**Hand-over after site visit: 30 kW DC car charger on a pedestal**

The customer runs car parks at supermarkets and offices. Cars stay about an hour, so AC posts are too slow and large fast chargers overload the site supply. They want a one-car DC charger on its own pedestal, outdoors. Volume: 2,000 a year.

**Electrical**
- Supply: 380 V ±10%, three-phase, 50 Hz, fault current up to 10 kA. It arrives from a buried duct as a 5 x 16 mm² cable, 26 mm across.
- Output: 30 kW, 200 to 1,000 V, 100 A at most, through one CCS2 connector (IEC 62196-3, configuration FF).

**Size and handling**
- At most 900 mm wide, 450 deep and 1,300 high, with the connector parked.
- At most 60 kg complete. Two fitters come with a small hoist.
- Someone will lean on it: 500 N sideways at the top.

**Use**
- Drivers authorise by contactless card or on a screen. There must be an emergency stop.
- Everything a driver touches lies 400 to 1,200 mm above ground.
- Plugging in or out takes one hand and at most 100 N.

**Environment**
- -40 to +60 °C, IP55, full power up to 40 °C.

**Service**
- Routine work is done from the front, under key. The front must open at least 100°.
- Whatever clogs with dust must be renewable with the live parts still guarded.

**Our means**
We are an electrical enclosure and power equipment maker with sheet-metal, welding, coating, machining, winding and wiring shops. Regular suppliers cover castings, extrusions, forgings, plastics, rubber, circuit boards, springs and switchgear.

The designer's answer:

## What 30 kW asks of the box

I allow 1.4 kW of loss. At the lowest mains, 342 V, the charger draws 31,400 / (1.73 x 342) = 53 A, so the input takes 63 A switchgear and 16 mm² wire. The output reaches 100 A at 300 V and below.

The heat settles the enclosure. A sealed box of 540 x 200 x 644 mm has 1.17 m² of skin. At about 6 W/m²K it would run 1,400 / (1.17 x 6) = 200 K above the air. A liquid circuit would move the heat, but it still needs a radiator and fans, and adds a pump and hoses. So outside air passes through the power module, and the IP55 problem moves to the vents.

## A hung box on a post

A floor-standing cabinet would reach the site as one lift and have its electronics near the splash zone. I split the product instead. The post is anchored first, then the box, about 45 kg without its door, hangs on it by four hooked lugs. Two blind M8 bosses in the roof take eye bolts for the hoist.

The box's underside is at 620 mm and its roof at 1,264. With the underside at 500 mm, the charging cable's bend under its gland would lie at 500 - 18 - 6 x 26 = 326 mm, below the 400 allowed. The screen and card reader are centred at 1,110 mm and the stop button at 828.

The connector parks in the right side and stands out 228 mm. Parked in the front, it would make the charger about 615 mm deep against the 450 allowed, and it would hang on the door.

## Fitting the inside into 200 mm of depth

The power module is 459 x 360 x 85 mm and lies flat against the back. The mains devices stand on a partition in front of it, their noses 28.5 mm behind the door's face. Beside the module, their 358 mm rail would make the inside at least 817 mm wide, and the parked connector would take the whole past 900.

Below the module, a gear plate carries the DC contactors, fuse, shunt and input bars. Partition and gear plate together, with the gap between them, span 597 of the 641 mm inside height.

## Air in, water out

Air enters the right side, crosses the module and leaves on the left. An upward flow would need an outlet in the roof, where rain falls on it, or another turn to the side.

Each vent has 284 hexagonal holes, 8 mm across flats: 284 x 55.4 mm² = 157 cm². Three 80 mm fans should move about 160 m³/h. That warms the air by 1,400 / (0.044 x 1.12 x 1,005) = 28 K.

Behind each honeycomb stand overlapping chevron slats, which leave no straight way through, then a 10 mm filter pad. Water runs down into a rubber gutter with two 24 x 4 mm drains. The gutter's dam closes on the filter frame, so air from the drains must still pass the pad.

Seven skived aluminium heat sinks carry 28 power devices. The hottest sink takes 4 x 35 = 140 W; at an estimated 0.3 K/W it runs 42 K above its air. With 40 °C outside and fully warmed air that is 110 °C.

## Covering 200 to 1,000 V

One converter stage over a 5 to 1 range would be badly used at both ends. Two isolated bridges work in parallel up to 500 V and in series above, so each covers 200 to 500 V. The DC bars are 20 x 3 mm copper: 100 / 60 = 1.7 A/mm² along their run. Plus passes a 200 A fuse, minus a shunt, and each pole has its own contactor. The stop button and door switch lie in series with the contactor coils.

## A door that seals, opens wide and hides its hinges

The door shuts on a rolled lip that sinks 2.5 mm into an 8 mm foam gasket. Two key locks turn spiral hooks, which draw the door in by 3 mm, so nobody has to lean on it.

Outside hinges would be simple but open to tampering. The hinges here sit inside the door's rim, on hooked leaves that let the rim swing in behind the pin. A stay stops the door at 110°.

Two covers, each held by two screws, close the filters' slots. The foam pads draw out forwards there and bend past the door frame and the lock. The clear guard over the bare live parts ends below these covers and stays on.

## The post

The post is a 2 mm steel channel, 185 x 120 mm, open to the back so that the fitter can reach the supply cable. A screwed cover closes it. A push of 500 N at the top, with the box's weight, gives about 700 Nm at the foot. The channel's section modulus is about 22 cm³ where the cover's screw holes weaken it, so the stress is about 32 MPa.

## Making 2,000 a year

Most sheet parts are laser-cut and folded, which needs no tools of their own. They keep an inside radius of about one thickness and have reliefs at the ends of folds. The body wrap goes to the turret punch for its 568 vent holes. The door's closed rim and rounded corners need a press tool.

The connector's housings, the holster and the terminal block are injection moulded, because ribs, tubes and screw bosses come in one shot. They carry draft, mostly 0.5 to 1°. Contacts are turned, slit and silvered. Gaskets are die-cut foam.

Breaker, contactors, arrester, meter, insulation monitor, modems, screen, fans, locks and glands are bought.

## Order of assembly

Pedestal, body and door are welded and coated. Filters and the gear plate go into the body, then the tested and potted module, the DC bars and the partition with its wired devices. Holster, stop button, antennas and locks follow.

On site the pedestal is anchored and the box lifted on. A sleeve is pushed out of the post against the box's back, and the supply passes through it. The guard and then the door go on last.

## Check against the brief

- **Supply:** 53 A at low mains is within the gear's nominal 63 A, but a warm box lowers that: what the gear still carries there is to be worked out from its makers' derating curves. The main breaker is rated for 10 kA: met. The heating of the gear and the module's chokes in a warm box, and the input bars and control breaker under 10 kA, are to be tested. The gland clamps 19 to 28 mm and the post's floor has a 32 mm hole, so both take the 26 mm cable: met.
- **Output:** the range and 100 A are to be tested at full load. Just above 500 V the bridges are in series at 50 A each, so between 500 and 600 V the charger gives 25 to 30 kW: 30 kW is missed there. Each bridge must carry 30,000 / 500 = 60 A; its devices, windings and cooling have to be worked out for that and may add mass.
- **Connector:** the DC contacts lie 27 mm apart and 43.5 mm below earth, as configuration FF places them: met. The standard's heating and endurance tests are still to be done. The plugging force is estimated at 83 N: to be tested, with one hand.
- **Size:** 768 x 392 x 1,270 mm, and about 800 wide over the hanging cable: met.
- **Mass:** missed. I estimate 66 kg plus about 6 kg of wiring. The split keeps the heaviest lift, the box without its door, to about 45 kg. An aluminium skin 1.5 mm thick would save only 1.17 x 1.5 x (7.85 - 2.7) = 9 of the 12 kg too many. Question to the buyer: may the 60 kg apply to the heaviest lift instead?
- **Leaning:** the post's bending is met by the sum above, 32 MPa against the 235 MPa at which its S235 steel yields. An open channel twists easily, so a push at one side of the box is to be tested, and so are the lugs, rails, base plate and anchors.
- **Driver's reach:** from the handle at about 655 mm to the screen's top at 1,147: met, except for the parked cable, whose loop hangs down to about 250 mm: the 400 is missed there. Under the 18 mm gland, a bend of five diameters and the cable itself stay at 620 - 18 - 6 x 26 = 446 mm, but a hook must take up the loop; its place within the 900 mm of width is to be worked out. Card reader, screen and emergency stop are fitted: met.
- **IP55, -40 to +60 °C and full power at 40 °C:** to be tested. Above that, thermistors turn the current down.
- **Service:** keyed front, 110° opening, filters renewed with the guard on: met.
- **Volume:** 2,000 a year suits these processes, but whether the shops have room for it isn't shown: the hours per charger are to be worked out. Cost: not costed.

Three weak spots remain. Taking out the whole module means unwiring the partition, though the fans come out alone. The cable drawn is 1.32 m from gland to connector, which reaches only a car parked close by; a longer one fits the same gland but has no hook to hang on. Question to the buyer: how far must it reach? Radio emission also needs its type test.

The model that follows has neither the 60 A bridges nor the cable's hook. Both hold up its release, and so do the open questions of mass and of the cable's length.

design.py (build123d, millimetres) builds the pieces and their assembly, and ends with product, the parts list, where each made piece names the folder of its shop programs. Its other words: bodies: what moves as one, the first standing still; joins: how the copies of a body hold; joints: a tree, each at 0 in the pose drawn; after: joints that move first; holds_by: the pair that keeps a setting, or hand, or load; stops: copies that meet at the end of a range; loops: pins that close a linkage; followers: pushed along until they touch; springs: their two ends; order: each copy with the way it comes from, and how far; show: about six seconds of the product at work; stands: false if it is held, hung or bolted down; mounted: what a wall, door or bench holds; comes_out: pulls right out; along: threaded on before the wire is fixed; yearly: how many are made in a year; spec: the ratings, loads, sizes and flows of such a product; turn: leaves its place by turning; drives: what moves each axis; tools: tool points with their payload; harnesses: wires and cables with their ends, holds and runs, cut to length; fills: oil, gas, sand, potting or vacuum in a vessel, not drawn. Part 1 of 6:

FILE: design.py
"""30 kW DC vehicle charger on a pedestal: 380 V three-phase in, 200 to 1000 V and 100 A out, one CCS2 connector."""

from functools import cache
from math import cos, radians, sin, sqrt, tan

from build123d import *


THIN, SHEET, STOUT = 1, 1.5, 2  # sheet of module and filters, of the box, of the pedestal
DRAFT = 0.5

# Box. Heights on the box count from its middle, depths from the door's face.
BOX_W, BOX_D, BOX_H, BOX_R, BOX_Z = 540, 200, 644, 20, 942
BODY_Y = 23  # front edge of the body
WALL_X, BACK_Y, ROOF_Z = BOX_W / 2 - SHEET, BOX_D - SHEET, BOX_H / 2 - SHEET
SIDE_Y = 112  # holster, stop button, rating plate and outlet gland lie in this plane
FRAME_T = 3  # front frame, stay bracket and lock plates, which carry the door
LIP_W, LIP_H, LIP_R, LIP_D, LIP_X = 488, 608, 14, 16, 8  # rain lip; the hinges lie left of it, and the module passes the locks
GASKET_W, GASKET_T = 12, 8  # soft closed-cell EPDM, 25 kPa at 25%: about 80 N on each lock
FLAT_GASKET_T, FLAT_GASKET_SEAT = 2, 1.4  # under screen and holster, free and squeezed
VENT_AF, VENT_PITCH, VENT_COLUMNS, VENT_ROWS = 8, 10, 9, 32  # honeycomb
ANTENNA_XS, ANTENNA_Y, ANTENNA_D, ANTENNA_H, ANTENNA_HOLE = (-40, 40), 65, 42, 6, 12.4
GLAND_D, GLAND_HOLE, CABLE_D, OUTLET_X = 40, 40.4, 26, -170
GLAND_FLATS, CAP_FLATS, GLAND_HEX_ZS, GLAND_H = 48, 45, (3.5, 9), 18
GLAND_STUB, CAP_THREAD, GLAND_INSERT_D, GLAND_INSERT_ZS = 9, 42, 36, (4, 16)
CLEAT_Z, CLEAT_H, CLEAT_PITCH, CLAMP_STUDS = 20, 35, 40, [(-39, 33), (39, 33)]  # the charging cable's anchor, from the gland's hole
INLET_AT = (46, -277)  # the supply comes through the back; its gland's cap is inside, and is tightened through the door
PLATE_W, PLATE_H, PLATE_Z = 80, 50, -142  # rating plate
STOP_Z, SHROUD_D, SHROUD_THREAD, SHROUD_DEPTH, SHROUD_WALL, STOP_TRAVEL = -114, 80, 63, 28, 2, 5
SHROUD_HOLE, SHROUD_THREAD_L, SHROUD_GASKET_D, SHROUD_GASKET_T = SHROUD_THREAD + 0.4, 12, 75, 1
BODY_EARTH_AT, DOOR_EARTH_AT, FLOOR_EARTH_AT, BACK_EARTH_AT = (45, 285), (-214, 115), (-110, 80), (58, -241)  # studs
ROOF_EARTH_AT, EARTH_STUD_L = (200, 50), 20
LIFT_POINTS = [(x, 135) for x in (-238, 238)]  # flush in the roof, over the centre of mass: the box hangs plumb on two M8 eye bolts and a spreader
LIFT_BOSS_D, LIFT_BOSS_L, LIFT_SPIGOT_D, LIFT_THREAD_L = 22, 20, 14, 15

# Door, fascia, hinges and locks
DOOR_D, DOOR_EDGE_R, DOOR_SWING = 20, 4.5, 110
FASCIA_W, FASCIA_H, FASCIA_T, FASCIA_Z, TAPE_T = 314, 100, 3, 168, 1.1
RING_X, RING_D, RING_BORE = -107, 81, 67
RING_HOLE, RING_FLANGE = 80, 89  # the flange bears on the door round its hole
SCREEN_X, SCREEN_W, SCREEN_H = 47, 125, 73
SCREEN_WINDOW = (SCREEN_W + 4, SCREEN_H + 4, 2)  # in the door
SCREEN_BEZEL, SCREEN_D = (SCREEN_W + 14, SCREEN_H + 14), 17.5
SCREEN_HOLES, READER_W, READER_R, READER_HOLES, DOOR_BOSS_H = (152, 76), 100, 4, (88, 88), 8
STIFFENER_XS, STIFFENER_L, STIFFENER_H = (-180, 180), 540, 10
KNUCKLE_D, KNUCKLE_L, HINGE_PIN_D, LEAF_T, HINGE_PLAY, HINGE_ZS = 12, 30, 5, 4, 0.5, (220, -220)
HINGE_X, HINGE_Y = -WALL_X + KNUCKLE_D / 2, SHEET + KNUCKLE_D / 2
HINGE_GRIP = KNUCKLE_L + 2 * LEAF_T + HINGE_PLAY
HINGE_PIN_L, HINGE_HEAD, CLIP_GROOVE = 42, (8, 2.5), (4, 0.8)
LOCK_ZS, LOCK_Y, LOCK_HEAD_D, LOCK_HEAD_H = (202, -202), 45, 22, 4
LOCK_D, LOCK_FLATS, LOCK_L, LOCK_SQUARE = 19, 16, 24, 8
LOCK_HOLE = (LOCK_D + 0.3, LOCK_FLATS + 0.3)
CAM_T, CAM_R, KEEPER_X, KEEPER_REACH = 3, 35, 236, 25
CAM_DRAW, CAM_SPIRAL = 3, (8, 58)  # the hook draws the door so far between these angles
KEEPER_PIN_D, KEEPER_PIN_L, KEEPER_HEAD = 6, 12, (10, 2)
STAY_AT, STAY_L, STAY_W, STAY_T = (-112, 43, LIP_H / 2 - 1), 320, 16, 3  # door stay, from its pivot over the opening
STAY_ANGLE, BUSH_D, BUSH_L, STAY_RAIL_DROP = -3.5, 7, 6, 7.5
BUSH_FLANGE, STAY_DISC = 1.2, (7.2, 14, 0.8, 1)  # two disc springs, 2.2 free, get 1.8: their 700 N on the stay hold the open door
SWITCH_AT, SWITCH_NOSE, SWITCH_TRAVEL = (217, -284), 18, 4  # door switch

# Pedestal. Heights count from the floor.
BASE_W, BASE_H = 442, 40
BASE_D, BASE_Y = 340, 215
FOOT_W, FOOT_D, FOOT_T, ANCHOR_PITCH = 420, 320, 6, (360, 260)  # base plate
FOOT_WINDOWS = [(-58, 58, -120, -15), (102, 175, -85, 45), (-175, -102, -85, 45)]  # for the grout
GUSSET_L, GUSSET_T, TAB_XS, TAB_SCREW_Z = 100, 4, (-130, 130), 24
POST_W, POST_R = 185, 5
POST_D, POST_LIP, POST_TOP = 120, 25, 1218
HANGER_L, HANGER_H, HANGER_D, HANGER_ZS, HANGER_BOLT_XS = 380, 50, 25, (1160, 800), (-60, 0, 60)
LUG_XS, LUG_T, LUG_SCREW_Y, LUG_HOLE = (-150, 150), 3, 12.5, 8
LUG_PLAY, LUG_HOOK, LUG_FLARE, LUG_FLARE_ANGLE = 1.2, 14, 14, 30  # the flare leads the hook over the rail
POST_Y = BOX_D + HANGER_D
POST_SCREWS = [(x, z) for x in (-79, 79) for z in (80, 445, 810, 1175)]
THROAT_AT, THROAT_W, THROAT_H, THROAT_D = (INLET_AT[0], 680), 72, 100, 23.5  # a sleeve, pushed out of the post onto the hung box
THROAT_STUDS = [(0, 59), (0, -59)]
POST_EARTH_AT, SADDLE_AT, SADDLE_Y, SADDLE_PITCH = (-30, 615), (30, 420), 81, 46
SADDLE_RISE = CABLE_D / 2 - 1.5  # from the saddle's seat to the cable's axis: it squeezes the jacket
RISER_AT, POST_FLOOR_Z, FLOOR_SEAL_D = (SADDLE_AT[0], SADDLE_Y + SADDLE_RISE), 54, 46  # where the supply rises in the post

# Module bay
BAY_Z, BAY_Y, BAY_PLAY, BAY_SCREW = 103, 114, 1, 191
PARTITION_W, PARTITION_H, PARTITION_D = 464, 394, 12
PANEL_Y = BAY_Y - PARTITION_D
PARTITION_SCREW_XS, EAR_XS, EAR_W = (-215, -130, 130, 215), (-172, 172), 20
VENT_Y, FILTER_W = (PANEL_Y + BACK_Y) / 2, BACK_Y - PANEL_Y  # filter frame and sills reach from the cover's gasket to the back
FILTER_L, FILTER_STUD, FILTER_TAB, WEEP_W, PAD_SQUEEZE = 328, 173, 24, 4.5, 1  # the filter frame, inside
PAD_L, PAD_W, PAD_T = FILTER_L + 2 * PAD_SQUEEZE, FILTER_W + PAD_SQUEEZE, 10  # it presses on the back and on the ends of its frame
LOUVRE_W, LOUVRE_D, LOUVRE_SPINE = 96, 18, 2
SLAT_PITCH, SLAT_RISE, SLAT_T, SLATS = 10, 10, 2.8, 32  # the slats rise inward at 45 degrees and fall again
FILTER_COVER_X, FILTER_COVER_L, FILTER_SCREW_X, FILTER_SCREW_YS = 216, 366, 224, (-140, 140)
FAN_COVER_X, FAN_COVER_RIM, FAN_COVER_SCREW_YS = 181.5, 14, (-166, 166)
COVER_GASKET_T, COVER_SEAT, COVER_SPACER_D = 3, 2, 8
SILL_FLOOR, SILL_H, SILL_T, SILL_END_T, SILL_SQUEEZE = (1.5, 4.5), 22, 3, 2, 0.4  # the floor's heights at the wall and at the dam
SILL_W, SILL_TOE_T, DRAIN_D, DRAIN_L = 38, 2.5, 4, 24
BAFFLE_XS, BAFFLE_W, BAFFLE_T = (-170, 183), 13, 10

# Power module: x along the air, y up the box, z from its floor toward the door
MODULE_L, MODULE_W, MODULE_H, RETURN_W = 459, 360, 85, 14
TRAY_H = MODULE_H - THIN
DRAINS = [(VENT_Y + way * 28, BAY_Z - (MODULE_W - DRAIN_D) / 2 + SILL_FLOOR[0]) for way in (1, -1)]  # in the walls, level with the sills' floors
LID_SCREWS = [(x, y) for x in (-218, -125, 125, 218) for y in (-172.5, 172.5)]
HANDLE_XS, HANDLE_PITCH, HANDLE_FOOT = (-100, 100), 120, 3
HANDLE_SCREWS = [(x, way * HANDLE_PITCH / 2) for x in HANDLE_XS for way in (-1, 1)]
FAN_W, FAN_D, FAN_HOLES, FAN_HOLE_D, FAN_YS = 80, 38, 71.5, 4.3, (-110, 0, 110)
FAN_Z, FAN_BAY_X, FAN_BAY_W = THIN + FAN_W / 2, 191, 303  # the fans stand on the tray's floor, in a bay that is open toward the door
FAN_WALL_X, FAN_WALL_W, FAN_EAR, FAN_WALL_SCREWS = 189.5, 308, (15, 10), [(197, y) for y in (-158.5, 158.5)]
BOARD_L, BOARD_W, BOARD_T, BOARD_Z, RECTIFIER_X, CONVERTER_X = 200, 326, 2, 8, 86, -120
BOARD_TOP = BOARD_Z + BOARD_T
BOARD_SCREWS = [*[(x, y) for x in (-213, -27, -7, 179) for y in (-156, 156)], (-7, -17), (179, 19), (114, -112), (-26, -10), (-213, -61), (-213, 57)]
LINER_XS, LINER_W, LINER_H, LINER_T, LINER_DRAFT = (-225, 189), 331, 16, 0.5, 3
PHASE_YS, LINK_XS, LINK_YS, LINK_W, LINK_T = (-17, 55, 127), (-27, -7), (19, -53), 12, 3  # the links carry plus and minus
CHOKES, MAINS_CHOKE = [(150, y) for y in PHASE_YS], (151, -91)
RECTIFIER_SINKS = [(71, y - 14) for y in PHASE_YS]
CONVERTER_SINKS = [(-72, y) for y in (-120, 104, -35, 50)]
TRANSFORMERS = [(-149, y) for y in (-122, -56, 50, 116)]
LINK_CAPACITORS = [(8.5, -79.5, 0), (14.5, -43, 90), (14.5, 28, 90), (14.5, 100, 90)]  # place and angle: in the lanes between the fins
FILM_SIZE, FILM_PINS, FILM_HOLE = (42, 30, 55), (37.5, 20.3), 1.5
OUTPUT_CAPACITORS = [(-201, y) for y in (-83, -39, 35, 79)]
CAPACITOR_D, CAPACITOR_H, CAPACITOR_PINS, CAPACITOR_HOLE = 35, 60, [(0, 5), (0, -5)], 2
BRICK_AT, BRICK_SIZE, BRICK_PINS, BRICK_HOLE = (143, -143), (58, 37, 12.7), (50.8, 15.24), 1.8  # quarter brick
SINK_L, SINK_H, SINK_SPINE, SINK_SCREW_XS, SINK_SCREW_Y = 80, 71, 9, (-19, 19), 3.5
FOOT_THREAD_L, CLIP_THREAD_L = 10, 6.5
FIN_L, FIN_T, FIN_PITCH, FINS = 30, 0.7, 2.7, 24
DEVICE_XS, DEVICE_W, DEVICE_ZS, DEVICE_T, DEVICE_SCREW_Z = (-28.5, -9.5, 9.5, 28.5), 16, (5, 26), 5, 47.5
CERAMIC_T, CERAMIC_H, DEVICE_SEAL_T, CLIP_T = 1, 34, 2, 0.6
GUIDE_T, GUIDE_GAP, GUIDE_XS = 1.5, 2, [sinks[0][0] + SINK_L / 2 for sinks in (RECTIFIER_SINKS, CONVERTER_SINKS)]  # air guides
GUIDE_PLAY, GUIDE_NOTCH = 0.5, 14
BOARD_Y_CAPACITORS = [(-26.5, -135), (-26.5, 106)]  # from the output's minus and plus to earth
# What the heat sinks carry: three Vienna legs, two output bridges and two LLC bridges
DEVICES = ["Transistor", "Transistor", "Diode", "Diode"] * 3 + ["Diode"] * 8 + ["Transistor"] * 8
DEVICE_SEATS = [(x + dx, y - CERAMIC_T) for x, y in RECTIFIER_SINKS + CONVERTER_SINKS for dx in DEVICE_XS]
LEG_XS, LEG_Y, LEG_HOLE = {"Diode": (-5.45, 5.45), "Transistor": (-5.45, 0, 5.45)}, -2.6, 1.6  # TO-247
BOOST_RING, MAINS_RING = (57, 26, 30, 4.5), (50, 32, 20, 4.5)  # toroids: outside, bore, height, build of the winding
BOOST_LEADS, MAINS_SECTORS, MAINS_ARC, MAINS_LEADS = (193, 167), (135, 255, 15), 90, (-39, 39)  # degrees
CHOKE_LEAD_D, CHOKE_BASE_T, LEAD_PLAY = 4, 1.5, 0.4
E_W, E_H, E_T, E_LEG, E_WINDOW, E_DEPTH, E_GAP = 65, 32.5, 27, 20, 45, 22.5, 2  # E 65/32/27; the gap sets the magnetising inductance
BOBBIN_L, BOBBIN_WALL, BOBBIN_H, BOBBIN_PLAY = 44.5, 1.6, 54, 0.6
# Layers on the bobbin: start, build; for windings also the side of the leads and their diameter
PRIMARY, BARRIER, SECONDARY = (0, 4.8, 1, 3.6), (4.8, 0.5), (5.3, 4.7, -1, 4.3)
WRAP = (10, 0.3)
WINDING_L, LAYER_L = 33, BOBBIN_L - 2 * BOBBIN_WALL  # margin tape fills the rest: 8.8 from winding to winding round the barrier, all impregnated
LEAD_X, LEAD_YS = 28, (-8, 8)
# Resonant chokes: upright E 42/33/20, with the gap in the middle leg shared out between tiles
TANKS = [(-94.5, y - 27.5) for _, y in CONVERTER_SINKS[2:]]
TANK_W, TANK_H, TANK_T, TANK_LEG, TANK_WINDOW, TANK_DEPTH = 42, 33, 20, 12, 30, 26
TILES, TILE_T, GAP_T = 3, 8, 3
TANK_FORMER, TANK_COIL, TANK_TAPE = (0.2, 1, 51), (1.2, 5.5, 44), (1.2, 5.8, 51)  # layers from the leg outward: start, build, length
TANK_LEADS = [(-7, -14), (7, -14)]
BAR_W, BAR_T = 20, 3
DC_PLUS_X, DC_MINUS_X, SIGNAL_X, *PHASE_XS = POLE_XS = [34 * (i - 2.5) for i in range(6)]
TERMINAL_XS = [DC_PLUS_X, DC_MINUS_X, *PHASE_XS]
TERMINAL_Z, TERMINAL_BOLT_Y, TERMINAL_FOOT_Y = 68, -212, -145
MODULE_EARTH_AT = (EAR_XS[0], -210)
BLOCK_W, BLOCK_Z, BLOCK_SCREWS, BLOCK_ROOM, ANVIL_W = 208, 56, [(-111, 67), (111, 67)], 236, 15

# Gear plate: places as seen through the open door
GEAR_Y, GEAR_XS, GEAR_ZS, GEAR_BOSS_H = 187, (-232, 195), (-297, -122), 10
GEAR_SCREWS = [(x, z) for x in (GEAR_XS[0] + 9, GEAR_XS[1] - 9) for z in (GEAR_ZS[0] + 9, GEAR_ZS[1] - 9)]
INSULATOR_D, INSULATOR_H = 28, 60
CONTACTOR_XS, CONTACTOR_Z, CONTACTOR_POLE, CONTACTOR_FOOT = (-205, -145), -217, 13.5, 34
FUSE_Z, FUSE_PITCH, FUSE_D, FUSE_L, SHUNT_X, SHUNT_PITCH = -158, 90, 38, 60, -15, 85
SHUNT_Z, TERMINAL_BOLT_Z = CONTACTOR_Z + CONTACTOR_POLE, BAY_Z + TERMINAL_BOLT_Y
FUSE_ENDS = [(DC_PLUS_X, FUSE_Z), (DC_PLUS_X - FUSE_PITCH, FUSE_Z)]
SHUNT_ENDS = [(SHUNT_X, SHUNT_Z), (SHUNT_X - SHUNT_PITCH, SHUNT_Z)]
CONTACTOR_POLES = [(x, CONTACTOR_Z + way * CONTACTOR_POLE) for x in CONTACTOR_XS for way in (1, -1)]
CONTACTOR_FEET = [(x, CONTACTOR_Z + way * CONTACTOR_FOOT) for x in CONTACTOR_XS for way in (1, -1)]
INPUT_XS, INPUT_Z, INPUT_PITCH = (70, 104, 138, 172), -226, 38  # L1, L2, L3, N
INPUT_ENDS = [(x, INPUT_Z + rise) for x in INPUT_XS for rise in (0, INPUT_PITCH)]
INSULATORS = INPUT_ENDS + FUSE_ENDS + SHUNT_ENDS
EARTH_X, EARTH_Z, EARTH_L, EARTH_W, EARTH_T, EARTH_POST = -64, -280, 144, 15, 8, 16
EARTH_FIXINGS, EARTH_WAYS = (-63, 63), (-45, -27, -9, 9, 27, 45)
SENSE_XS, SENSE_H, MONITOR_AT, UNIT_EAR = (-25.5, 25.5), 12, (25, -184), 50
INPUT_AT, INPUT_COVER, INPUT_COVER_H = (sum(INPUT_XS) / 4, INPUT_Z + INPUT_PITCH / 2), (138, 96, 72), 80  # wide, long, rim; height
INPUT_SLOT_W, INPUT_SLOT_TOP = 9, 73  # a 16 mm2 wire passes, a 12 mm finger doesn't
INPUT_POSTS = [(sum(pair) / 2, INPUT_AT[1]) for pair in (INPUT_XS[:2], INPUT_XS[2:])]
TAP_FUSE_ATS, TAP_FUSE_SIZE, TAP_FUSE_EAR = [(-38, -179), (-42, -230)], (48, 15, 18), 29  # for the module's and the car's side of the contactors
Y_CAPACITOR_AT, Y_CAPACITOR_SIZE, Y_CAPACITOR_EAR = (-38, -153), (36, 30, 26), 24
HOLDER_SCREWS = [(x + way * ear, z) for (x, z), ear in [*[(at, TAP_FUSE_EAR) for at in TAP_FUSE_ATS], (Y_CAPACITOR_AT, Y_CAPACITOR_EAR)] for way in (-1, 1)]
OUTPUT_CHOKE_AT, OUTPUT_CHOKE_SPAN = ((DC_PLUS_X + DC_MINUS_X) / 2, -138), DC_MINUS_X - DC_PLUS_X + BAR_W  # round both DC bars
RIBBON_W, RIBBON_BUILD, RIBBON_BORE, CASE_H, CASE_WALL, CASE_PLAY, CASE_DRAFT = 15, 14, 8, 18, 1.6, 0.4, 1
CASE_R = RIBBON_BORE / 2 + RIBBON_BUILD + CASE_PLAY + CASE_WALL
MONITOR_SCREWS = [(MONITOR_AT[0], MONITOR_AT[1] + way * UNIT_EAR) for way in (-1, 1)]

# Partition: places from its middle, as seen through the open door
POLE, DIN_H, DIN_L, DIN_X, DIN_Y, DIN_SCREW_XS = 18, 7.5, 358, -6, -95, (-150, 0, 150)
DIN_POLES = {"Main breaker": 4, "AC contactor": 3, "Surge arrester": 4, "Control breaker": 1, "Control supply": 3, "Energy meter": 4}
DIN_WAYS = DIN_POLES | {"Control supply": 4, "Energy meter": 6}  # terminals above, and as many below
DIN_ROW = POLE * sum(DIN_POLES.values())
DIN_XS = {name: DIN_ROW / 2 - POLE * (sum(list(DIN_POLES.values())[:i]) + poles / 2) for i, (name, poles) in enumerate(DIN_POLES.items())}
NOSE_H, SHOULDER_Z, NOSE_Z, LEVER_Z, LEVER_THROW, END_CLAMP_W = 45, 44, 66, 62, 60, 8
CAGE_Y, CAGE_Z, COIL_CAGE_Z, COIL_CAGE_PITCH = 43, 22, 33, 9
COMB_PIN_W, COMB_T, COMB_PIN, COMB_BODY = 4, 1.5, 12, (14, 15)  # standard comb pins, all in one plane
# The comb's phases repeat L1, L2, L3 from the arrester's second pole on; the pin at its first, the neutral, is cut off, and the control breaker gets L2.
COMB_POLES = [("Control breaker", 0), *[(device, first + i) for device, first in (("Surge arrester", 1), ("AC contactor", 0), ("Main breaker", 0)) for i in range(3)]]
DUCT_W, DUCT_H, CROSS_DUCT_L, CROSS_DUCT_AT, SIDE_DUCT_L, SIDE_DUCT_AT = 25, 40, 364, (-32, 18), 172, (-201.5, -82)
CONTROLLER_AT, CONTROLLER_SIZE, CONTROLLER_HOLES = (-100, 105), (180, 120), [(x, y) for x in (-84, 0, 84) for y in (-54, 54)]
MODEM_AT, MODEM_HOLES = (35, 95), [(x, y) for x in (-26, 26) for y in (-21, 21)]
ROUTER_AT, PCB_POST, PCB_T, PCB_R = (122, 125), 10, 1.6, 3
PCB_SCREWS = [(at[0] + x, at[1] + y) for at, holes in ((CONTROLLER_AT, CONTROLLER_HOLES), (MODEM_AT, MODEM_HOLES)) for x, y in holes]
UNIT_SCREWS = [(ROUTER_AT[0] + way * UNIT_EAR, ROUTER_AT[1]) for way in (-1, 1)]
DUCT_SCREWS = [(CROSS_DUCT_AT[0] + way * (CROSS_DUCT_L / 2 - 30), CROSS_DUCT_AT[1]) for way in (-1, 1)] + [
    (SIDE_DUCT_AT[0], SIDE_DUCT_AT[1] + way * (SIDE_DUCT_L / 2 - 30)) for way in (-1, 1)]
DIN_SCREWS = [(DIN_X + x, DIN_Y) for x in DIN_SCREW_XS]
FILTER_SCREWS = [(way * FILTER_SCREW_X, y) for way, ys in ((1, FAN_COVER_SCREW_YS), (-1, FILTER_SCREW_YS)) for y in ys]
LOOM_POST, LOOM_POST_H, PANEL_EARTH_AT = (-207, 85), 55, (170, 166)
PANEL_NUTS = UNIT_SCREWS + DUCT_SCREWS + FILTER_SCREWS + [LOOM_POST]
GUARD_Y, GUARD_XS, GUARD_ZS, GUARD_T, GUARD_RIM = 47, (-229, 232), (-297, -88), 2, 15.5  # it ends under the filter covers
TONGUE_XS, TONGUE_TOP = (-180, 170), BAY_Z + DIN_Y - NOSE_H / 2 - 1  # between them it goes on up to the devices' noses
GUARD_SPACERS = [(-96, -150)]
GUARD_POSTS = [(-207, -272), (184, -272), (184, -148)]  # on the gear plate

# Cable ties on partition, gear plate, body and door: place and the way of the wires in degrees
MOUNT_W, MOUNT_H, BRIDGE_H = 12.5, 3.5, 7
PANEL_TIES = [(-164, -170, 0), (-45, -170, 0), (174.5, -40, -90), (174.5, -139, -90), (0, 172, 0), (52, 172, 0), (91, -22, 180)]
GEAR_TIES = [(-205, -150, -90), (-130, -130, 0), (-14, -129, 0), (-86, -182, -45), (-105, -228, 0), (-42, -247, 0)]
PILOT_Y, WALL_TIE_ZS, FLOOR_TIE_X = 100, (-140, -250), -235  # the pilot lead keeps to the left wall and the floor, 45 or more from bare live metal
RAIL_Y, RAIL_H, RAIL_W = -169, 26, 14  # tie rails under the devices, and the terminals whose wires they hold
MAINS_TIES = [("Surge arrester", 1), *[(device, pole) for device in ("AC contactor", "Main breaker") for pole in range(DIN_POLES[device])]]
METER_TIES = [("Energy meter", 0), ("Energy meter", 2)]
HOLSTER_TIE = (-15, -4)  # on the back of its cup
DOOR_TIES = [(STIFFENER_XS[0], 0, -90), (-130, 0, 90), (-130, 70, 90), (-65, 105, 0)]

# Connector and holster: x out of the right wall, z from the earth contact
GUN_Z = -208.5
WELL_D, WELL_FLAT, WELL_DEPTH, TUBE_SETBACK = 51.8, 18.9, 35.5, 8  # IEC 62196-2 type 2 female
TUBE_D, PILOT_TUBE_D, AC_BORE, LOCK_WINDOW = 13.8, 9.3, 7.3, (-17, -7, -5.5, 5.5)
SIDE_WINDOW, TIP_CHAMFER = (*LOCK_WINDOW[:2], -3.5, 3.5), 0.8  # for inlets that lock from the side; lead-in
PILOTS, BLIND_TUBES = [(-8, 11.2), (8, 11.2)], [(-16, 0), (16, 0), (-8, -13.9), (8, -13.9)]
DC_PITCH, DC_DROP = 27, 43.5  # IEC 62196-3 configuration FF, pins of 8
DC_POLES = [(-DC_PITCH / 2, -DC_DROP), (DC_PITCH / 2, -DC_DROP)]  # plus under PP, minus under CP: on the face, flat up, CP and minus are on the left
HEAD_R, HEAD_TOP, LOBE_R, WAIST_W, HEAD_IN, HEAD_OUT, GUN_WALL = 29.5, 22, 15.3, 44, 38, 24, 2.5
SEAT_X = WELL_DEPTH - HEAD_IN + GUN_WALL  # the contacts' collars bear here
HEAD_SCREWS, HEAD_BOSS_L, COLLAR_L, RETAINER_X = [(-17, 0), (17, 0), (0, -17)], 12, 3, 26.75
# Contacts: pin, body, collar, barrel, barrel's bore, reach before the collar. Earth reaches furthest: it makes first and breaks last
DC_CONTACT, EARTH_CONTACT, PILOT_CONTACT = (8, 11, 15, 11.5, 8.2, 24), (6, 9, 11.5, 8, 5.5, 27.5), (3, 5, 7.5, 3.5, 1.6, 20)
BARREL_END, CONTACT_FLOOR, CONTACT_SLIT, SLIT_ROOT = 32, 2, 0.6, 4
CONTACT_BAND, CONTACT_GRIP, RELIEF_END = 4, 0.12, 5  # the mouth is this much under the pin, the bore behind it as much over
PROBE_D, PROBE_L, PROBE_END = 3, 35, BARREL_END + 20  # a thermometer lies on each DC barrel; insulated leads leave its sealed end
PROBES = [(way * (DC_PITCH + DC_CONTACT[3] + PROBE_D) / 2, -DC_DROP) for way in (-1, 1)]
GUN_HALF, GUN_BOTTOM, GUN_CHAMFER = 31, -57.5, (11, 13)
GUN_STEP = [(77, HEAD_TOP), (112.5, -19.5), (95.5, GUN_BOTTOM)]  # where the body steps down to handle and tail
KNEE_X, GRIP_ANGLE, GRIP_L, GRIP_T, GRIP_HALF, GRIP_EDGE_R = 167, 35, 74, 28.5, 15, 5
LOOP_D, LOOP_R, GUARD_BAR, END_BAR, TOP_BAR = 70, 23, 15.5, 11, 15
TAIL_AT, TAIL_ANGLE, TAIL_R, SPIGOT_R, SEAL_L, SEAL_LIP, TAIL_SCREW, CAP_L = (144.5, -76.5), 38, 22.5, 20, 12, 10, 36, 57.5
RIB_PLACES, RIB_T, RIB_BORE = (22.5, 29), 2, CABLE_D - 2  # ribs in the tail bite into the jacket and anchor the cable
INSERT_D, INSERT_L = 4, 4  # heat-set insert M3 for the tail screw
LAP_T, LAP_H = 1.1, 1.5  # the near shell's lip lies in a rebate of the far one
HOLSTER_W, HOLSTER_H, HOLSTER_Z, HOLSTER_X, HOLSTER_T, HOLSTER_PAD_D = 85, 129, -12.5, -SHEET - FLAT_GASKET_SEAT, 4, 8
HOLSTER_STUDS = [(y, z) for y in (-32, 32) for z in (-70, 44)]
MOUTH_W, MOUTH_H, MOUTH_R, MOUTH_Z = 69, 100, 12, -14  # opening in the wall
CATCH_W, CATCH_Z, CATCH_TOP, CATCH_LIFT, CATCH_PIN_D, CATCH_TOOTH = 10, 22.3, 31, 6, 3, 3.2
CATCH_EAR_XS, CATCH_EAR, CATCH_FLANK, HOLSTER_FLARE = (-8, -3.5), 2, 65, 4  # the ears hold the catch level in the empty holster
NOSE_RAMP, NOSE_ANGLE = 3, 30  # under the catch's nose: the head lifts it
CATCH_PIVOT, SPRING_XS, SPRING_Z, SPRING_D, SPRING_WIRE, SPRING_FREE = (-46, 27), (-52, -39), 38, 6.5, 0.9, 18

# Sockets of the boards, and wire pads of the two potted ones: what each serves, its nets from pin 1, the middle of its row, and its angle
READER_NETS = ["+5V", "GND", "READER_TX", "READER_RX", "RING"]
SCREEN_NETS = ["+12V", "GND", "SCREEN_TX", "SCREEN_RX"]
CAN_NETS, BUS_NETS = ["CAN_H", "CAN_L", "CAN_GND"], ["+12V", "GND", "BUS_A", "BUS_B"]
PILOT_NETS = ["CP", "TEMP1", "GND", "TEMP2", "GND"]
READER_SOCKETS = {"J1": ("Controller", READER_NETS, (-45.5, 0), 90)}
CONTROLLER_SOCKETS = {
    "J1": ("12 V in", ["+12V_IN", "GND"], (38, -42), 0),
    "J2": ("DC contactors", ["COILS", "K_PLUS", "AUX_PLUS", "GND", "COILS", "K_MINUS", "AUX_MINUS", "GND"], (-64, -42), 0),
    "J3": ("Power module", CAN_NETS, (-42, -42), 0),
    "J4": ("Energy meter", BUS_NETS, (-22, -42), 0),
    "J5": ("Charging cable", PILOT_NETS, (-2, -42), 0),
    "J6": ("Insulation monitor", [*BUS_NETS, "FAULT", "GND"], (18, -42), 0),
    "J7": ("Stop circuit", ["+12V", "COILS", "STOP", "GND", "COILS", "K_AC", "AUX_AC", "GND"], (60, -42), 0),
    "J8": ("Powerline modem", ["+12V", "GND", "PLC_TX", "PLC_RX", "CP", "GND"], (80, -12), 90),
    "J9": ("Network modem", ["+12V", "GND", "NET_TX", "NET_RX"], (60, 50), 0),
    "J10": ("Door", READER_NETS + SCREEN_NETS, (-80, 20), 90),
}
STAGE_NETS = ["+12V", "GND", "STAGE_TX", "STAGE_RX", "STAGE_FAULT"]
RECTIFIER_SOCKETS = {
    **{f"J{i}": (f"Fan {i}", ["GND", "+12V", f"TACH{i}", "FAN_PWM"], (180, y), 90) for i, y in enumerate((-62, -49, 84), 1)},
    "J4": ("CAN", ["CAN_H", "CAN_L", "GND"], (-8, -136), 90),
    "J5": ("Converter", STAGE_NETS, (14, 152), 90),
}
CONVERTER_SOCKETS = {"J5": ("Rectifier", STAGE_NETS, (-50, 154), 90)}

# Sockets of the bought units: the mouth, with z the way out and x the row
COIL_SOCKET, SCREEN_SOCKET, MODEM_SOCKET = Pos(17, 28, 12.5) * Rot(-90, 0, 0), Pos(-55, -30, -SCREEN_D) * Rot(180, 0, 0), Pos(0, -20, 11)
ROUTER_SOCKET, MONITOR_SOCKET = Pos(-28, 28, 13) * Rot(-90, 0, 0), Pos(UNIT_EAR - 7, 12, 15) * Rot(0, 90, 90)
AERIAL_JACKS, MONITOR_CAGES = [Pos(-51, y, 18) * Rot(0, -90, 0) for y in (10, 20)], [Pos(x, 14, 35) for x in (32, 16, 0, -16, -32)]
TAP_CAGES = [Pos(x, y, TAP_FUSE_SIZE[2]) for x, y in ((-18, 0), (18, 3.5), (18, -3.5))]  # in, and two out
Y_LEADS = [Pos(x, -10, Y_CAPACITOR_SIZE[2]) for x in (-13, 13)]
STOP_CAGES = [Pos(-20, 6.5 * (1.5 - i), -34) * Rot(0, -90, 0) for i in range(4)]
SWITCH_TABS = [Pos(x, 0, -SHEET - 28) * Rot(180, 0, 0) for x in (-5, 5)]

# Standard parts
PITCH = {3: 0.5, 4: 0.7, 5: 0.8, 6: 1, 8: 1.25}
PAN_HEAD = {2.9: (5.5, 2.4), 3: (5.6, 2.4), 3.5: (6.6, 2.9), 4: (8, 3.1), 5: (9.5, 3.7), 6: (12, 4.6)}
BUTTON_HEAD = {5: (9.5, 2.75, 3), 6: (10.5, 3.3, 4), 8: (14, 4.4, 5)}
HEXAGON = {4: (7, 2.8, 3.2), 6: (10, 4, 5.2), 8: (13, 5.3, 6.8)}  # flats, head, nut
WASHER, CONICAL = {6: (6.4, 12, 1.6), 8: (8.4, 16, 1.6)}, {5: (5.3, 11, 1.2), 6: (6.4, 14, 1.5), 8: (8.4, 18, 2)}  # ISO 7089; DIN 6796, pressed flat
CLINCH = {3: (4.2, 6.3, 1.5), 4: (5.4, 7.9, 2), 5: (6.4, 8.7, 2), 6: (8.7, 11, 4)}  # hole, body, height
STANDOFF_D = {3: 4.2, 4: 7.1, 6: 8.7}
WASHER_T, STUD_FLANGE, STUD_D, STUD_HOLE, WELD_NUT_PILOT = WASHER[8][2], 0.8, 4, 4.6, 10.5

ON = (Align.CENTER, Align.CENTER, Align.MIN)
UNDER = (Align.CENTER, Align.CENTER, Align.MAX)
CUT = Mode.SUBTRACT


def front(y):
    """The plane at depth y, seen from the front; a negative extrusion goes back."""
    return Plane.XZ.offset(-y)


def side(x):
    return Plane.YZ.offset(x)


def level(z):
    return Plane.XY.offset(z)


def outline(corners):
    """A face through corners (x, y) or (x, y, radius)."""
    with BuildSketch() as sketch:
        Polygon(*[c[:2] for c in corners], align=None)
        for x, y, radius in (c for c in corners if len(c) == 3):
            fillet(sketch.vertices().sort_by_distance((x, y, 0))[0], radius)
    return sketch.sketch


def bent(line, t, r=None):
    """The section of a folded strip about its middle line; the inside radius is one thickness unless given."""
    r, points = r or t, [Vector(*p) for p in line]
    ways = [(b - a).normalized() for a, b in zip(points, points[1:])]
    edges = {1: [], -1: []}
    for point, come, go in zip(points, [ways[0], *ways], [*ways, ways[-1]]):
        mitre = Vector(-come.Y - go.Y, come.X + go.X) * (t / 2 / (1 + come.dot(go)))
        turn = come.cross(go).Z
        for hand, corners in edges.items():
            x, y, _ = point + mitre * hand
            corners.append((x, y, r if turn * hand > 0 else r + t) if abs(turn) > 1e-6 else (x, y))
    return outline(edges[-1] + edges[1][::-1])


def drafted(plane, sketch, amount, angle=DRAFT):
    """An extrusion from the plane that narrows by the angle."""
    with BuildPart() as prism:
        extrude(plane * sketch, amount)
        walls = [f for f in prism.faces() if abs(f.normal_at().dot(plane.z_dir)) < 0.5]
        draft(walls, plane, angle if amount > 0 else -angle)
    return prism.part


def disc(d):
    with BuildSketch() as sketch:
        Circle(d / 2)
    return sketch.sketch


def span(x0, x1, y0, y1, r=0):
    return outline([(x, y, r) if r else (x, y) for x, y in ((x0, y0), (x1, y0), (x1, y1), (x0, y1))])


def grid(pitches, middle=(0, 0)):
    return [(middle[0] + i * pitches[0] / 2, middle[1] + j * pitches[1] / 2) for i in (-1, 1) for j in (-1, 1)]


def polar(r, angle, middle=(0, 0)):
    return (middle[0] + r * cos(radians(angle)), middle[1] + r * sin(radians(angle)))


def honeycomb(columns, rows):
    """Middles of the cells; every second column is one short."""
    return [((i - (columns - 1) / 2) * VENT_PITCH * sqrt(3) / 2, (j - (rows - 1 - i % 2) / 2) * VENT_PITCH)
            for i in range(columns) for j in range(rows - i % 2)]


def cells(middles):
    """Hexagonal punches that reach through a sheet on either side of z = 0."""
    with BuildPart() as punch:
        with BuildSketch(level(-2 * SHEET)):
            RegularPolygon(VENT_AF / 2, 6, major_radius=False)
        extrude(amount=4 * SHEET)
    return Compound([Pos(x, y) * punch.solid() for x, y in middles])


def sealing_lip(wide, high, deep):
    """A strip rolled into a frame; its edge sinks into a gasket."""
    with BuildPart() as lip:
        with BuildSketch():
            RectangleRounded(wide, high, LIP_R)
            RectangleRounded(wide - 2 * SHEET, high - 2 * SHEET, LIP_R - SHEET, mode=CUT)
        extrude(amount=deep)
    return lip.part


def lip_gasket(wide, high):
    with BuildPart() as gasket:
        with BuildSketch():
            for grow, mode in ((GASKET_W - SHEET, Mode.ADD), (-GASKET_W - SHEET, CUT)):
                RectangleRounded(wide + grow, high + grow, LIP_R + grow / 2, mode=mode)
        extrude(amount=GASKET_T)
    return gasket.part


# ---- Pedestal

def make_base_plate():
    with BuildPart() as plate:
        with BuildSketch():
            RectangleRounded(FOOT_W, FOOT_D, 10)
            with Locations(grid(ANCHOR_PITCH)):
                Circle(7, mode=CUT)  # for M12 anchors
            with Locations((0, POST_Y + POST_D / 2 - BASE_Y)):
                RectangleRounded(POST_W - 35, POST_D - 20, 15, mode=CUT)  # the supply rises here
            for window in FOOT_WINDOWS:
                add(span(*window, 20), mode=CUT)
        extrude(amount=FOOT_T)
    return plate.part


def make_gusset():
    high = BASE_H - SHEET - FOOT_T
    with BuildPart() as gusset:
        extrude(Plane.XZ * outline([(5, 0), (GUSSET_L, 0), (GUSSET_L, 8), (30, high), (0, high), (0, 5)]), GUSSET_T / 2, both=True)
    return gusset.part


def make_post():
    x, near, far, lip = (POST_W - STOUT) / 2, STOUT / 2, POST_D - STOUT / 2, POST_W / 2 - POST_LIP
    with BuildPart() as post:
        section = bent([(-lip, far), (-x, far), (-x, near), (x, near), (x, far), (lip, far)], STOUT, POST_R - STOUT)
        extrude(level(FOOT_T) * section, POST_TOP - FOOT_T)
        with BuildSketch(front(0)):
            with Locations([(x, z) for x in HANGER_BOLT_XS for z in HANGER_ZS]):
                Circle(WELD_NUT_PILOT / 2)
            with Locations(THROAT_AT):
                RectangleRounded(THROAT_W + 1, THROAT_H + 1, LIP_R + 0.5)  # the supply passes to the box
                with Locations(THROAT_STUDS):
                    Circle(STUD_D / 2)
        extrude(amount=-STOUT, mode=CUT)
        with BuildSketch(front(POST_D)):
            with Locations(POST_SCREWS):
                Circle(CLINCH[5][0] / 2)
        extrude(amount=STOUT, mode=CUT)
    return post.part


def make_cable_throat():
    return sealing_lip(THROAT_W, THROAT_H, THROAT_D)


def make_throat_flange():
    with BuildPart() as flange:
        with BuildSketch():
            RectangleRounded(THROAT_W + 10, THROAT_H + 34, 5)
            RectangleRounded(THROAT_W, THROAT_H, LIP_R, mode=CUT)
            with Locations(THROAT_STUDS):
                Circle(STUD_HOLE / 2, mode=CUT)
        extrude(amount=STOUT)
    return flange.part


def make_throat_gasket():
    return lip_gasket(THROAT_W, THROAT_H)


def make_saddle_rail():
    mid = STOUT / 2
    with BuildPart() as rail:
        extrude(Plane.YZ * bent([(-15, mid), (15, mid), (15, 15)], STOUT), POST_W / 2 - STOUT, both=True)
        with Locations((SADDLE_AT[0], 0)), GridLocations(SADDLE_PITCH, 0, 2, 1):
            Hole(CLINCH[5][0] / 2)
    return rail.part


def make_saddle():
    r, ear = (CABLE_D + SHEET) / 2, SADDLE_PITCH / 2 + 7
    with BuildPart() as saddle:
        with BuildSketch(Plane.XZ):
            with Locations((0, SADDLE_RISE)):
                Circle(CABLE_D / 2 + SHEET)
                Circle(CABLE_D / 2, mode=CUT)
            add(span(-ear, ear, -r, SADDLE_RISE), mode=CUT)
            for way in (1, -1):
                add(bent([(way * r, SADDLE_RISE), (way * r, SHEET / 2), (way * ear, SHEET / 2)], SHEET))
        extrude(amount=8, both=True)
        with GridLocations(SADDLE_PITCH, 0, 2, 1):
            Hole(2.75)
    return saddle.part


def make_post_floor():
    """Keeps damp and vermin from the buried duct out of the post."""
    half, lip = POST_W / 2 - STOUT, POST_W / 2 - POST_LIP
    with BuildPart() as floor:
        with BuildSketch():
            add(span(-half, half, STOUT, POST_D - STOUT, POST_R - STOUT))
            add(span(-lip, lip, STOUT, POST_D))
            with Locations(RISER_AT):
                Circle(CABLE_D / 2 + 3, mode=CUT)
            with Locations((-lip, POST_D / 2)):
                Circle(DRAIN_D / 2, mode=CUT)
        extrude(amount=-STOUT)
    return floor.part


def make_floor_seal():
    with BuildPart() as seal:
        Cylinder(FLOOR_SEAL_D / 2, GASKET_T, align=ON)
        Hole(CABLE_D / 2 - 0.5)
    return seal.part


def make_post_cap():
    with BuildPart() as cap:
        extrude(span(-POST_W / 2, POST_W / 2, 0, POST_D, POST_R), STOUT)
    return cap.part


def make_post_cover():
    half = POST_W / 2 - POST_R
    with BuildPart() as cover:
        extrude(span(-half, half, BASE_H + 1, POST_TOP - 1, 3), -THIN)
        with Locations(POST_SCREWS):
            Hole(3)
    return cover.part


def make_base_cover():
    x, y, top, corner = (BASE_W - SHEET) / 2, (BASE_D - SHEET) / 2, BASE_H - SHEET / 2, 2 * SHEET
    with BuildPart() as cover:
        extrude(Plane.XZ * bent([(-x, 0), (-x, top), (x, top), (x, 0)], SHEET), BASE_D / 2 - corner, both=True)
        extrude(Plane.YZ * bent([(-y, 0), (-y, top), (y, top), (y, 0)], SHEET), BASE_W / 2 - corner, both=True)
        with Locations((0, -y), (0, y)):
            Box(BASE_W, SHEET, BASE_H - corner, align=ON)  # front and back skirts lap the corners
        with Locations((-x, 0), (x, 0)):
            Box(SHEET, BASE_D - 2 * SHEET - 0.5, BASE_H - corner, align=ON)
        with BuildSketch(level(BASE_H)):
            with Locations((0, POST_Y + POST_D / 2 - BASE_Y)):
                RectangleRounded(POST_W + 1.5, POST_D + 1.5, POST_R)
        extrude(amount=-SHEET, mode=CUT)
        with BuildSketch(front(BASE_D / 2)):
            with Locations([(x, TAB_SCREW_Z) for x in TAB_XS]):
                Circle(3)
        extrude(amount=SHEET, mode=CUT)
    return cover.part


def make_cover_tab():
    with BuildPart() as tab:
        extrude(Plane.YZ * bent([(-35, STOUT / 2), (-STOUT / 2, STOUT / 2), (-STOUT / 2, 28)], STOUT), 15, both=True)
        with Locations(front(0) * Pos(0, TAB_SCREW_Z - FOOT_T)):
            Hole(CLINCH[5][0] / 2)
    return tab.part


def make_hanger_rail():
    y, z = HANGER_D - STOUT / 2, (HANGER_H - STOUT) / 2
    with BuildPart() as rail:
        extrude(Plane.YZ * bent([(0, z), (y, z), (y, -z), (0, -z)], STOUT), HANGER_L / 2, both=True)
        with BuildSketch(front(HANGER_D)):
            with Locations([(x, 0) for x in HANGER_BOLT_XS]):
                SlotOverall(15, 9)
        extrude(amount=STOUT, mode=CUT)
        with BuildSketch(level(HANGER_H / 2)):
            with Locations([(x, LUG_SCREW_Y) for x in LUG_XS]):
                Circle(CLINCH[6][0] / 2)
        extrude(amount=-STOUT, mode=CUT)
    return rail.part


# ---- Body

def make_hanger_lug(drilled=True):
    """Hooks over a hanger rail."""
    mid, hook = LUG_T / 2, (HANGER_D + LUG_PLAY + LUG_T / 2, -LUG_HOOK)
    with BuildPart() as lug:
        extrude(Plane.YZ * bent([(mid, 40), (mid, mid), (hook[0], mid), hook, polar(LUG_FLARE, LUG_FLARE_ANGLE - 90, hook)], LUG_T), 25, both=True)
        if drilled:
            with Locations((0, LUG_SCREW_Y)):
                Hole(LUG_HOLE / 2)
    return lug.part


def make_body_wrap():
    with BuildPart() as wrap:
        with BuildSketch(front(BODY_Y)):
            RectangleRounded(BOX_W, BOX_H, BOX_R)
            RectangleRounded(2 * WALL_X, 2 * ROOF_Z, BOX_R - SHEET, mode=CUT)
        extrude(amount=BODY_Y - BOX_D)
        with BuildSketch(side(WALL_X)):
            with Locations([(LOCK_Y, z) for z in LOCK_ZS]):
                add(double_d(*LOCK_HOLE))
            with Locations((SIDE_Y, STOP_Z)):
                Circle(SHROUD_HOLE / 2)
            with Locations((SIDE_Y, GUN_Z + MOUTH_Z)):
                RectangleRounded(MOUTH_W, MOUTH_H, MOUTH_R)
            with Locations((SIDE_Y, GUN_Z)), Locations(HOLSTER_STUDS):
                Circle(STUD_D / 2)
        extrude(amount=SHEET, mode=CUT)
        with BuildSketch(side(0)):
            with Locations((VENT_Y, BAY_Z)), GridLocations(0, 2 * FILTER_STUD, 1, 2):
                Circle(STUD_D / 2)
            with Locations(DRAINS):
                RectangleRounded(DRAIN_L, DRAIN_D, 1)  # drains the air duct
        extrude(amount=BOX_W / 2, both=True, mode=CUT)
        with BuildSketch(level(ROOF_Z)):
            with Locations([(x, ANTENNA_Y) for x in ANTENNA_XS]):
                Circle(ANTENNA_HOLE / 2)
            with Locations(LIFT_POINTS):
                Circle(LIFT_SPIGOT_D / 2)
        extrude(amount=SHEET, mode=CUT)
        with BuildSketch(level(-ROOF_Z)):
            with Locations((OUTLET_X, SIDE_Y)):
                Circle(GLAND_HOLE / 2)  # gland hole M40
                with Locations(CLAMP_STUDS):
                    Circle(STUD_D / 2)
        extrude(amount=-SHEET, mode=CUT)
        with Locations([side(x) * Pos(VENT_Y, BAY_Z) for x in (-WALL_X, WALL_X)]):
            add(cells(honeycomb(VENT_COLUMNS, VENT_ROWS)), mode=CUT)
    return wrap.part

def make_body_back():
    with BuildPart() as back:
        with BuildSketch():
            RectangleRounded(2 * WALL_X, 2 * ROOF_Z, BOX_R - SHEET)
            with Locations(INLET_AT):
                Circle(GLAND_HOLE / 2, mode=CUT)  # gland hole M40
        extrude(amount=SHEET)
    return back.part


def make_front_frame():
    with BuildPart() as frame:
        with BuildSketch():
            RectangleRounded(2 * WALL_X, 2 * ROOF_Z, BOX_R - SHEET)
            with Locations((LIP_X, 0)):
                RectangleRounded(LIP_W - 2 * SHEET, LIP_H - 2 * SHEET, LIP_R - SHEET, mode=CUT)
        extrude(amount=-FRAME_T)
    return frame.part


def make_rain_lip():
    return sealing_lip(LIP_W, LIP_H, LIP_D)


def module_rail(way):
    """A shelf of the air duct, about the bay's middle: way is 1 above the module and -1 under it."""
    face = MODULE_W / 2 + (BAY_PLAY if way > 0 else 0)
    web, edge, near, far = way * (face + SHEET / 2), way * (BAY_SCREW + 8), BAY_Y + SHEET / 2, BACK_Y - SHEET / 2
    with BuildPart() as rail:
        extrude(Plane.YZ * bent([(near, edge), (near, web), (far, web), (far, edge)], SHEET), PARTITION_W / 2, both=True)
        with BuildSketch(level(web)):
            add(span(-WALL_X, WALL_X, BAY_Y + 4, BACK_Y - 4))
            add(span(PARTITION_W / 2 + 2, WALL_X, PANEL_Y, BACK_Y))
            mirror(about=Plane.YZ)
        extrude(amount=SHEET / 2, both=True)
        with BuildSketch(front(BAY_Y)):
            with Locations([(x, way * BAY_SCREW) for x in PARTITION_SCREW_XS + EAR_XS]):
                Circle(CLINCH[4][0] / 2)
        extrude(amount=-SHEET, mode=CUT)
        if way < 0:
            with Locations((0, BAY_Y, web)):
                Box(BLOCK_ROOM, 2 * (TRAY_H - BLOCK_Z + 4), 50, mode=CUT)  # the module's terminals hang through
    return rail.part


def make_upper_module_rail():
    return module_rail(1)


def make_lower_module_rail():
    return module_rail(-1)


def make_vent_louvre():
    """Overlapping chevrons on a spine, behind the honeycomb: no straight line leads through them, so jets break and run down to the drains."""
    edge = [(0, 0), (SLAT_RISE, SLAT_RISE), (2 * SLAT_RISE - LOUVRE_D, LOUVRE_D)]
    chevron = outline([(y + SLAT_T, z) for y, z in edge] + edge[::-1])
    halves = [drafted(side(way * LOUVRE_SPINE / 2), chevron, way * (LOUVRE_W - LOUVRE_SPINE) / 2) for way in (1, -1)]
    with BuildPart() as louvre:
        Box(LOUVRE_SPINE, FILTER_L - 1, LOUVRE_D, align=ON)
        with Locations([(0, (i - SLATS / 2) * SLAT_PITCH) for i in range(SLATS)]):
            add(halves)
    return louvre.part


def make_filter_frame():
    """Beside its two tabs it stands off the wall, so that what the louvre catches weeps into the sill."""
    y, low, high, end = (FILTER_L + THIN) / 2, THIN / 2, LOUVRE_D + PAD_T + THIN / 2, FILTER_STUD + 5
    with BuildPart() as frame:
        extrude(Plane.YZ * bent([(-end, low), (-y, low), (-y, high), (y, high), (y, low), (end, low)], THIN), FILTER_W / 2, both=True)
        with BuildSketch():
            with GridLocations(0, 80, 1, 4):
                RectangleRounded(FILTER_W - 14, 75, 4)
            with Locations((0, -FILTER_STUD), (0, FILTER_STUD)):
                Circle(STUD_HOLE / 2)
        extrude(amount=high + THIN, mode=CUT)
        with GridLocations(FILTER_W, 0, 2, 1):
            Box(FILTER_W - FILTER_TAB, MODULE_W, WEEP_W, align=ON, mode=CUT)
    return frame.part


def make_filter_pad():
    with BuildPart() as pad:
        Box(PAD_W, PAD_L, PAD_T)
    return pad.part


def make_air_baffle():
    """Stuck on edge behind the partition; it keeps the air from passing in front of the module."""
    with BuildPart() as baffle:
        Box(BAFFLE_W, MODULE_W - 2, BAFFLE_T)
    return baffle.part


def make_filter_cover():
    half = FILTER_COVER_L / 2
    with BuildPart() as cover:
        extrude(span(FILTER_COVER_X - FILTER_SCREW_X, WALL_X - 0.5 - FILTER_SCREW_X, -half, half, 2), THIN)
        with Locations([(0, y) for y in FILTER_SCREW_YS]):
            Hole(2.4)
    return cover.part


def make_fan_cover():
    """A channel over the right filter and the fans."""
    left, right, mid = FAN_COVER_X - FILTER_SCREW_X + THIN / 2, WALL_X - 0.5 - FILTER_SCREW_X - THIN / 2, THIN / 2
    with BuildPart() as cover:
        extrude(Plane.XZ * bent([(left, FAN_COVER_RIM), (left, mid), (right, mid), (right, FAN_COVER_RIM)], THIN), FILTER_COVER_L / 2, both=True)
        with Locations([(0, y) for y in FAN_COVER_SCREW_YS]):
            Hole(2.4)
    return cover.part


def cover_gasket(inner_x, screw_ys):
    """Seals a cover to partition, rails, sills, filter frame and pad; its outer edge presses on the wall."""
    half = FILTER_COVER_L / 2
    with BuildPart() as gasket:
        with BuildSketch():
            add(span(inner_x - FILTER_SCREW_X, WALL_X + 0.6 - FILTER_SCREW_X, -half, half, 1))
            with Locations([(0, y) for y in screw_ys]):
                Circle(COVER_SPACER_D / 2 - 0.15, mode=CUT)  # grips the spacer
        extrude(amount=-COVER_GASKET_T)
    return gasket.part


def make_cover_gasket():
    return cover_gasket(FILTER_COVER_X, FILTER_SCREW_YS)


def make_fan_cover_gasket():
    return cover_gasket(FAN_COVER_X, FAN_COVER_SCREW_YS)


def make_duct_sill():
    """A rubber gutter, bedded in sealant on rail, wall and back; x counts from the wall. Its floor falls to the drains, and its dam and ends
    close on the filter frame, so that air from the drains must pass the pad. Its toe shuts the rail's bend reliefs."""
    face, half = LOUVRE_D + PAD_T + THIN, FILTER_W / 2
    dam, back, leg = face - SILL_SQUEEZE, face + SILL_T, (MODULE_W - FILTER_L) / 2 - THIN
    with BuildPart() as sill:
        section = outline([(0, 0), (SILL_W, 0), (SILL_W, SILL_TOE_T), (back, SILL_TOE_T, 1), (back, SILL_H, 1), (dam, SILL_H), (dam, SILL_FLOOR[1], 1.5),
                           (0, SILL_FLOOR[0])])
        extrude(Plane.XZ * section, half, both=True)
        with Locations([(face / 2, way * (half - SILL_END_T / 2)) for way in (1, -1)]):
            Box(face, SILL_END_T, leg + SILL_SQUEEZE, align=ON)
        with Locations([(SILL_W, way * half) for way in (1, -1)]):
            Box(2 * (SILL_W - WALL_X) + PARTITION_W, 2 * SHEET, SILL_TOE_T, align=ON, mode=CUT)  # for the partition's corner
    return sill.part


def make_lock_plate():
    """Welded to wall and frame; it takes the moment of the lock's long barrel."""
    with BuildPart() as plate:
        with BuildSketch():
            RectangleRounded(2 * (LOCK_Y - BODY_Y - FRAME_T), 60, 2)
            add(double_d(*LOCK_HOLE), mode=CUT)
        extrude(amount=-FRAME_T)
    return plate.part


def make_switch_bracket():
    with BuildPart() as bracket:
        extrude(span(-14, 44, -32, 14, 10), -SHEET)
        Hole(6.2)
    return bracket.part
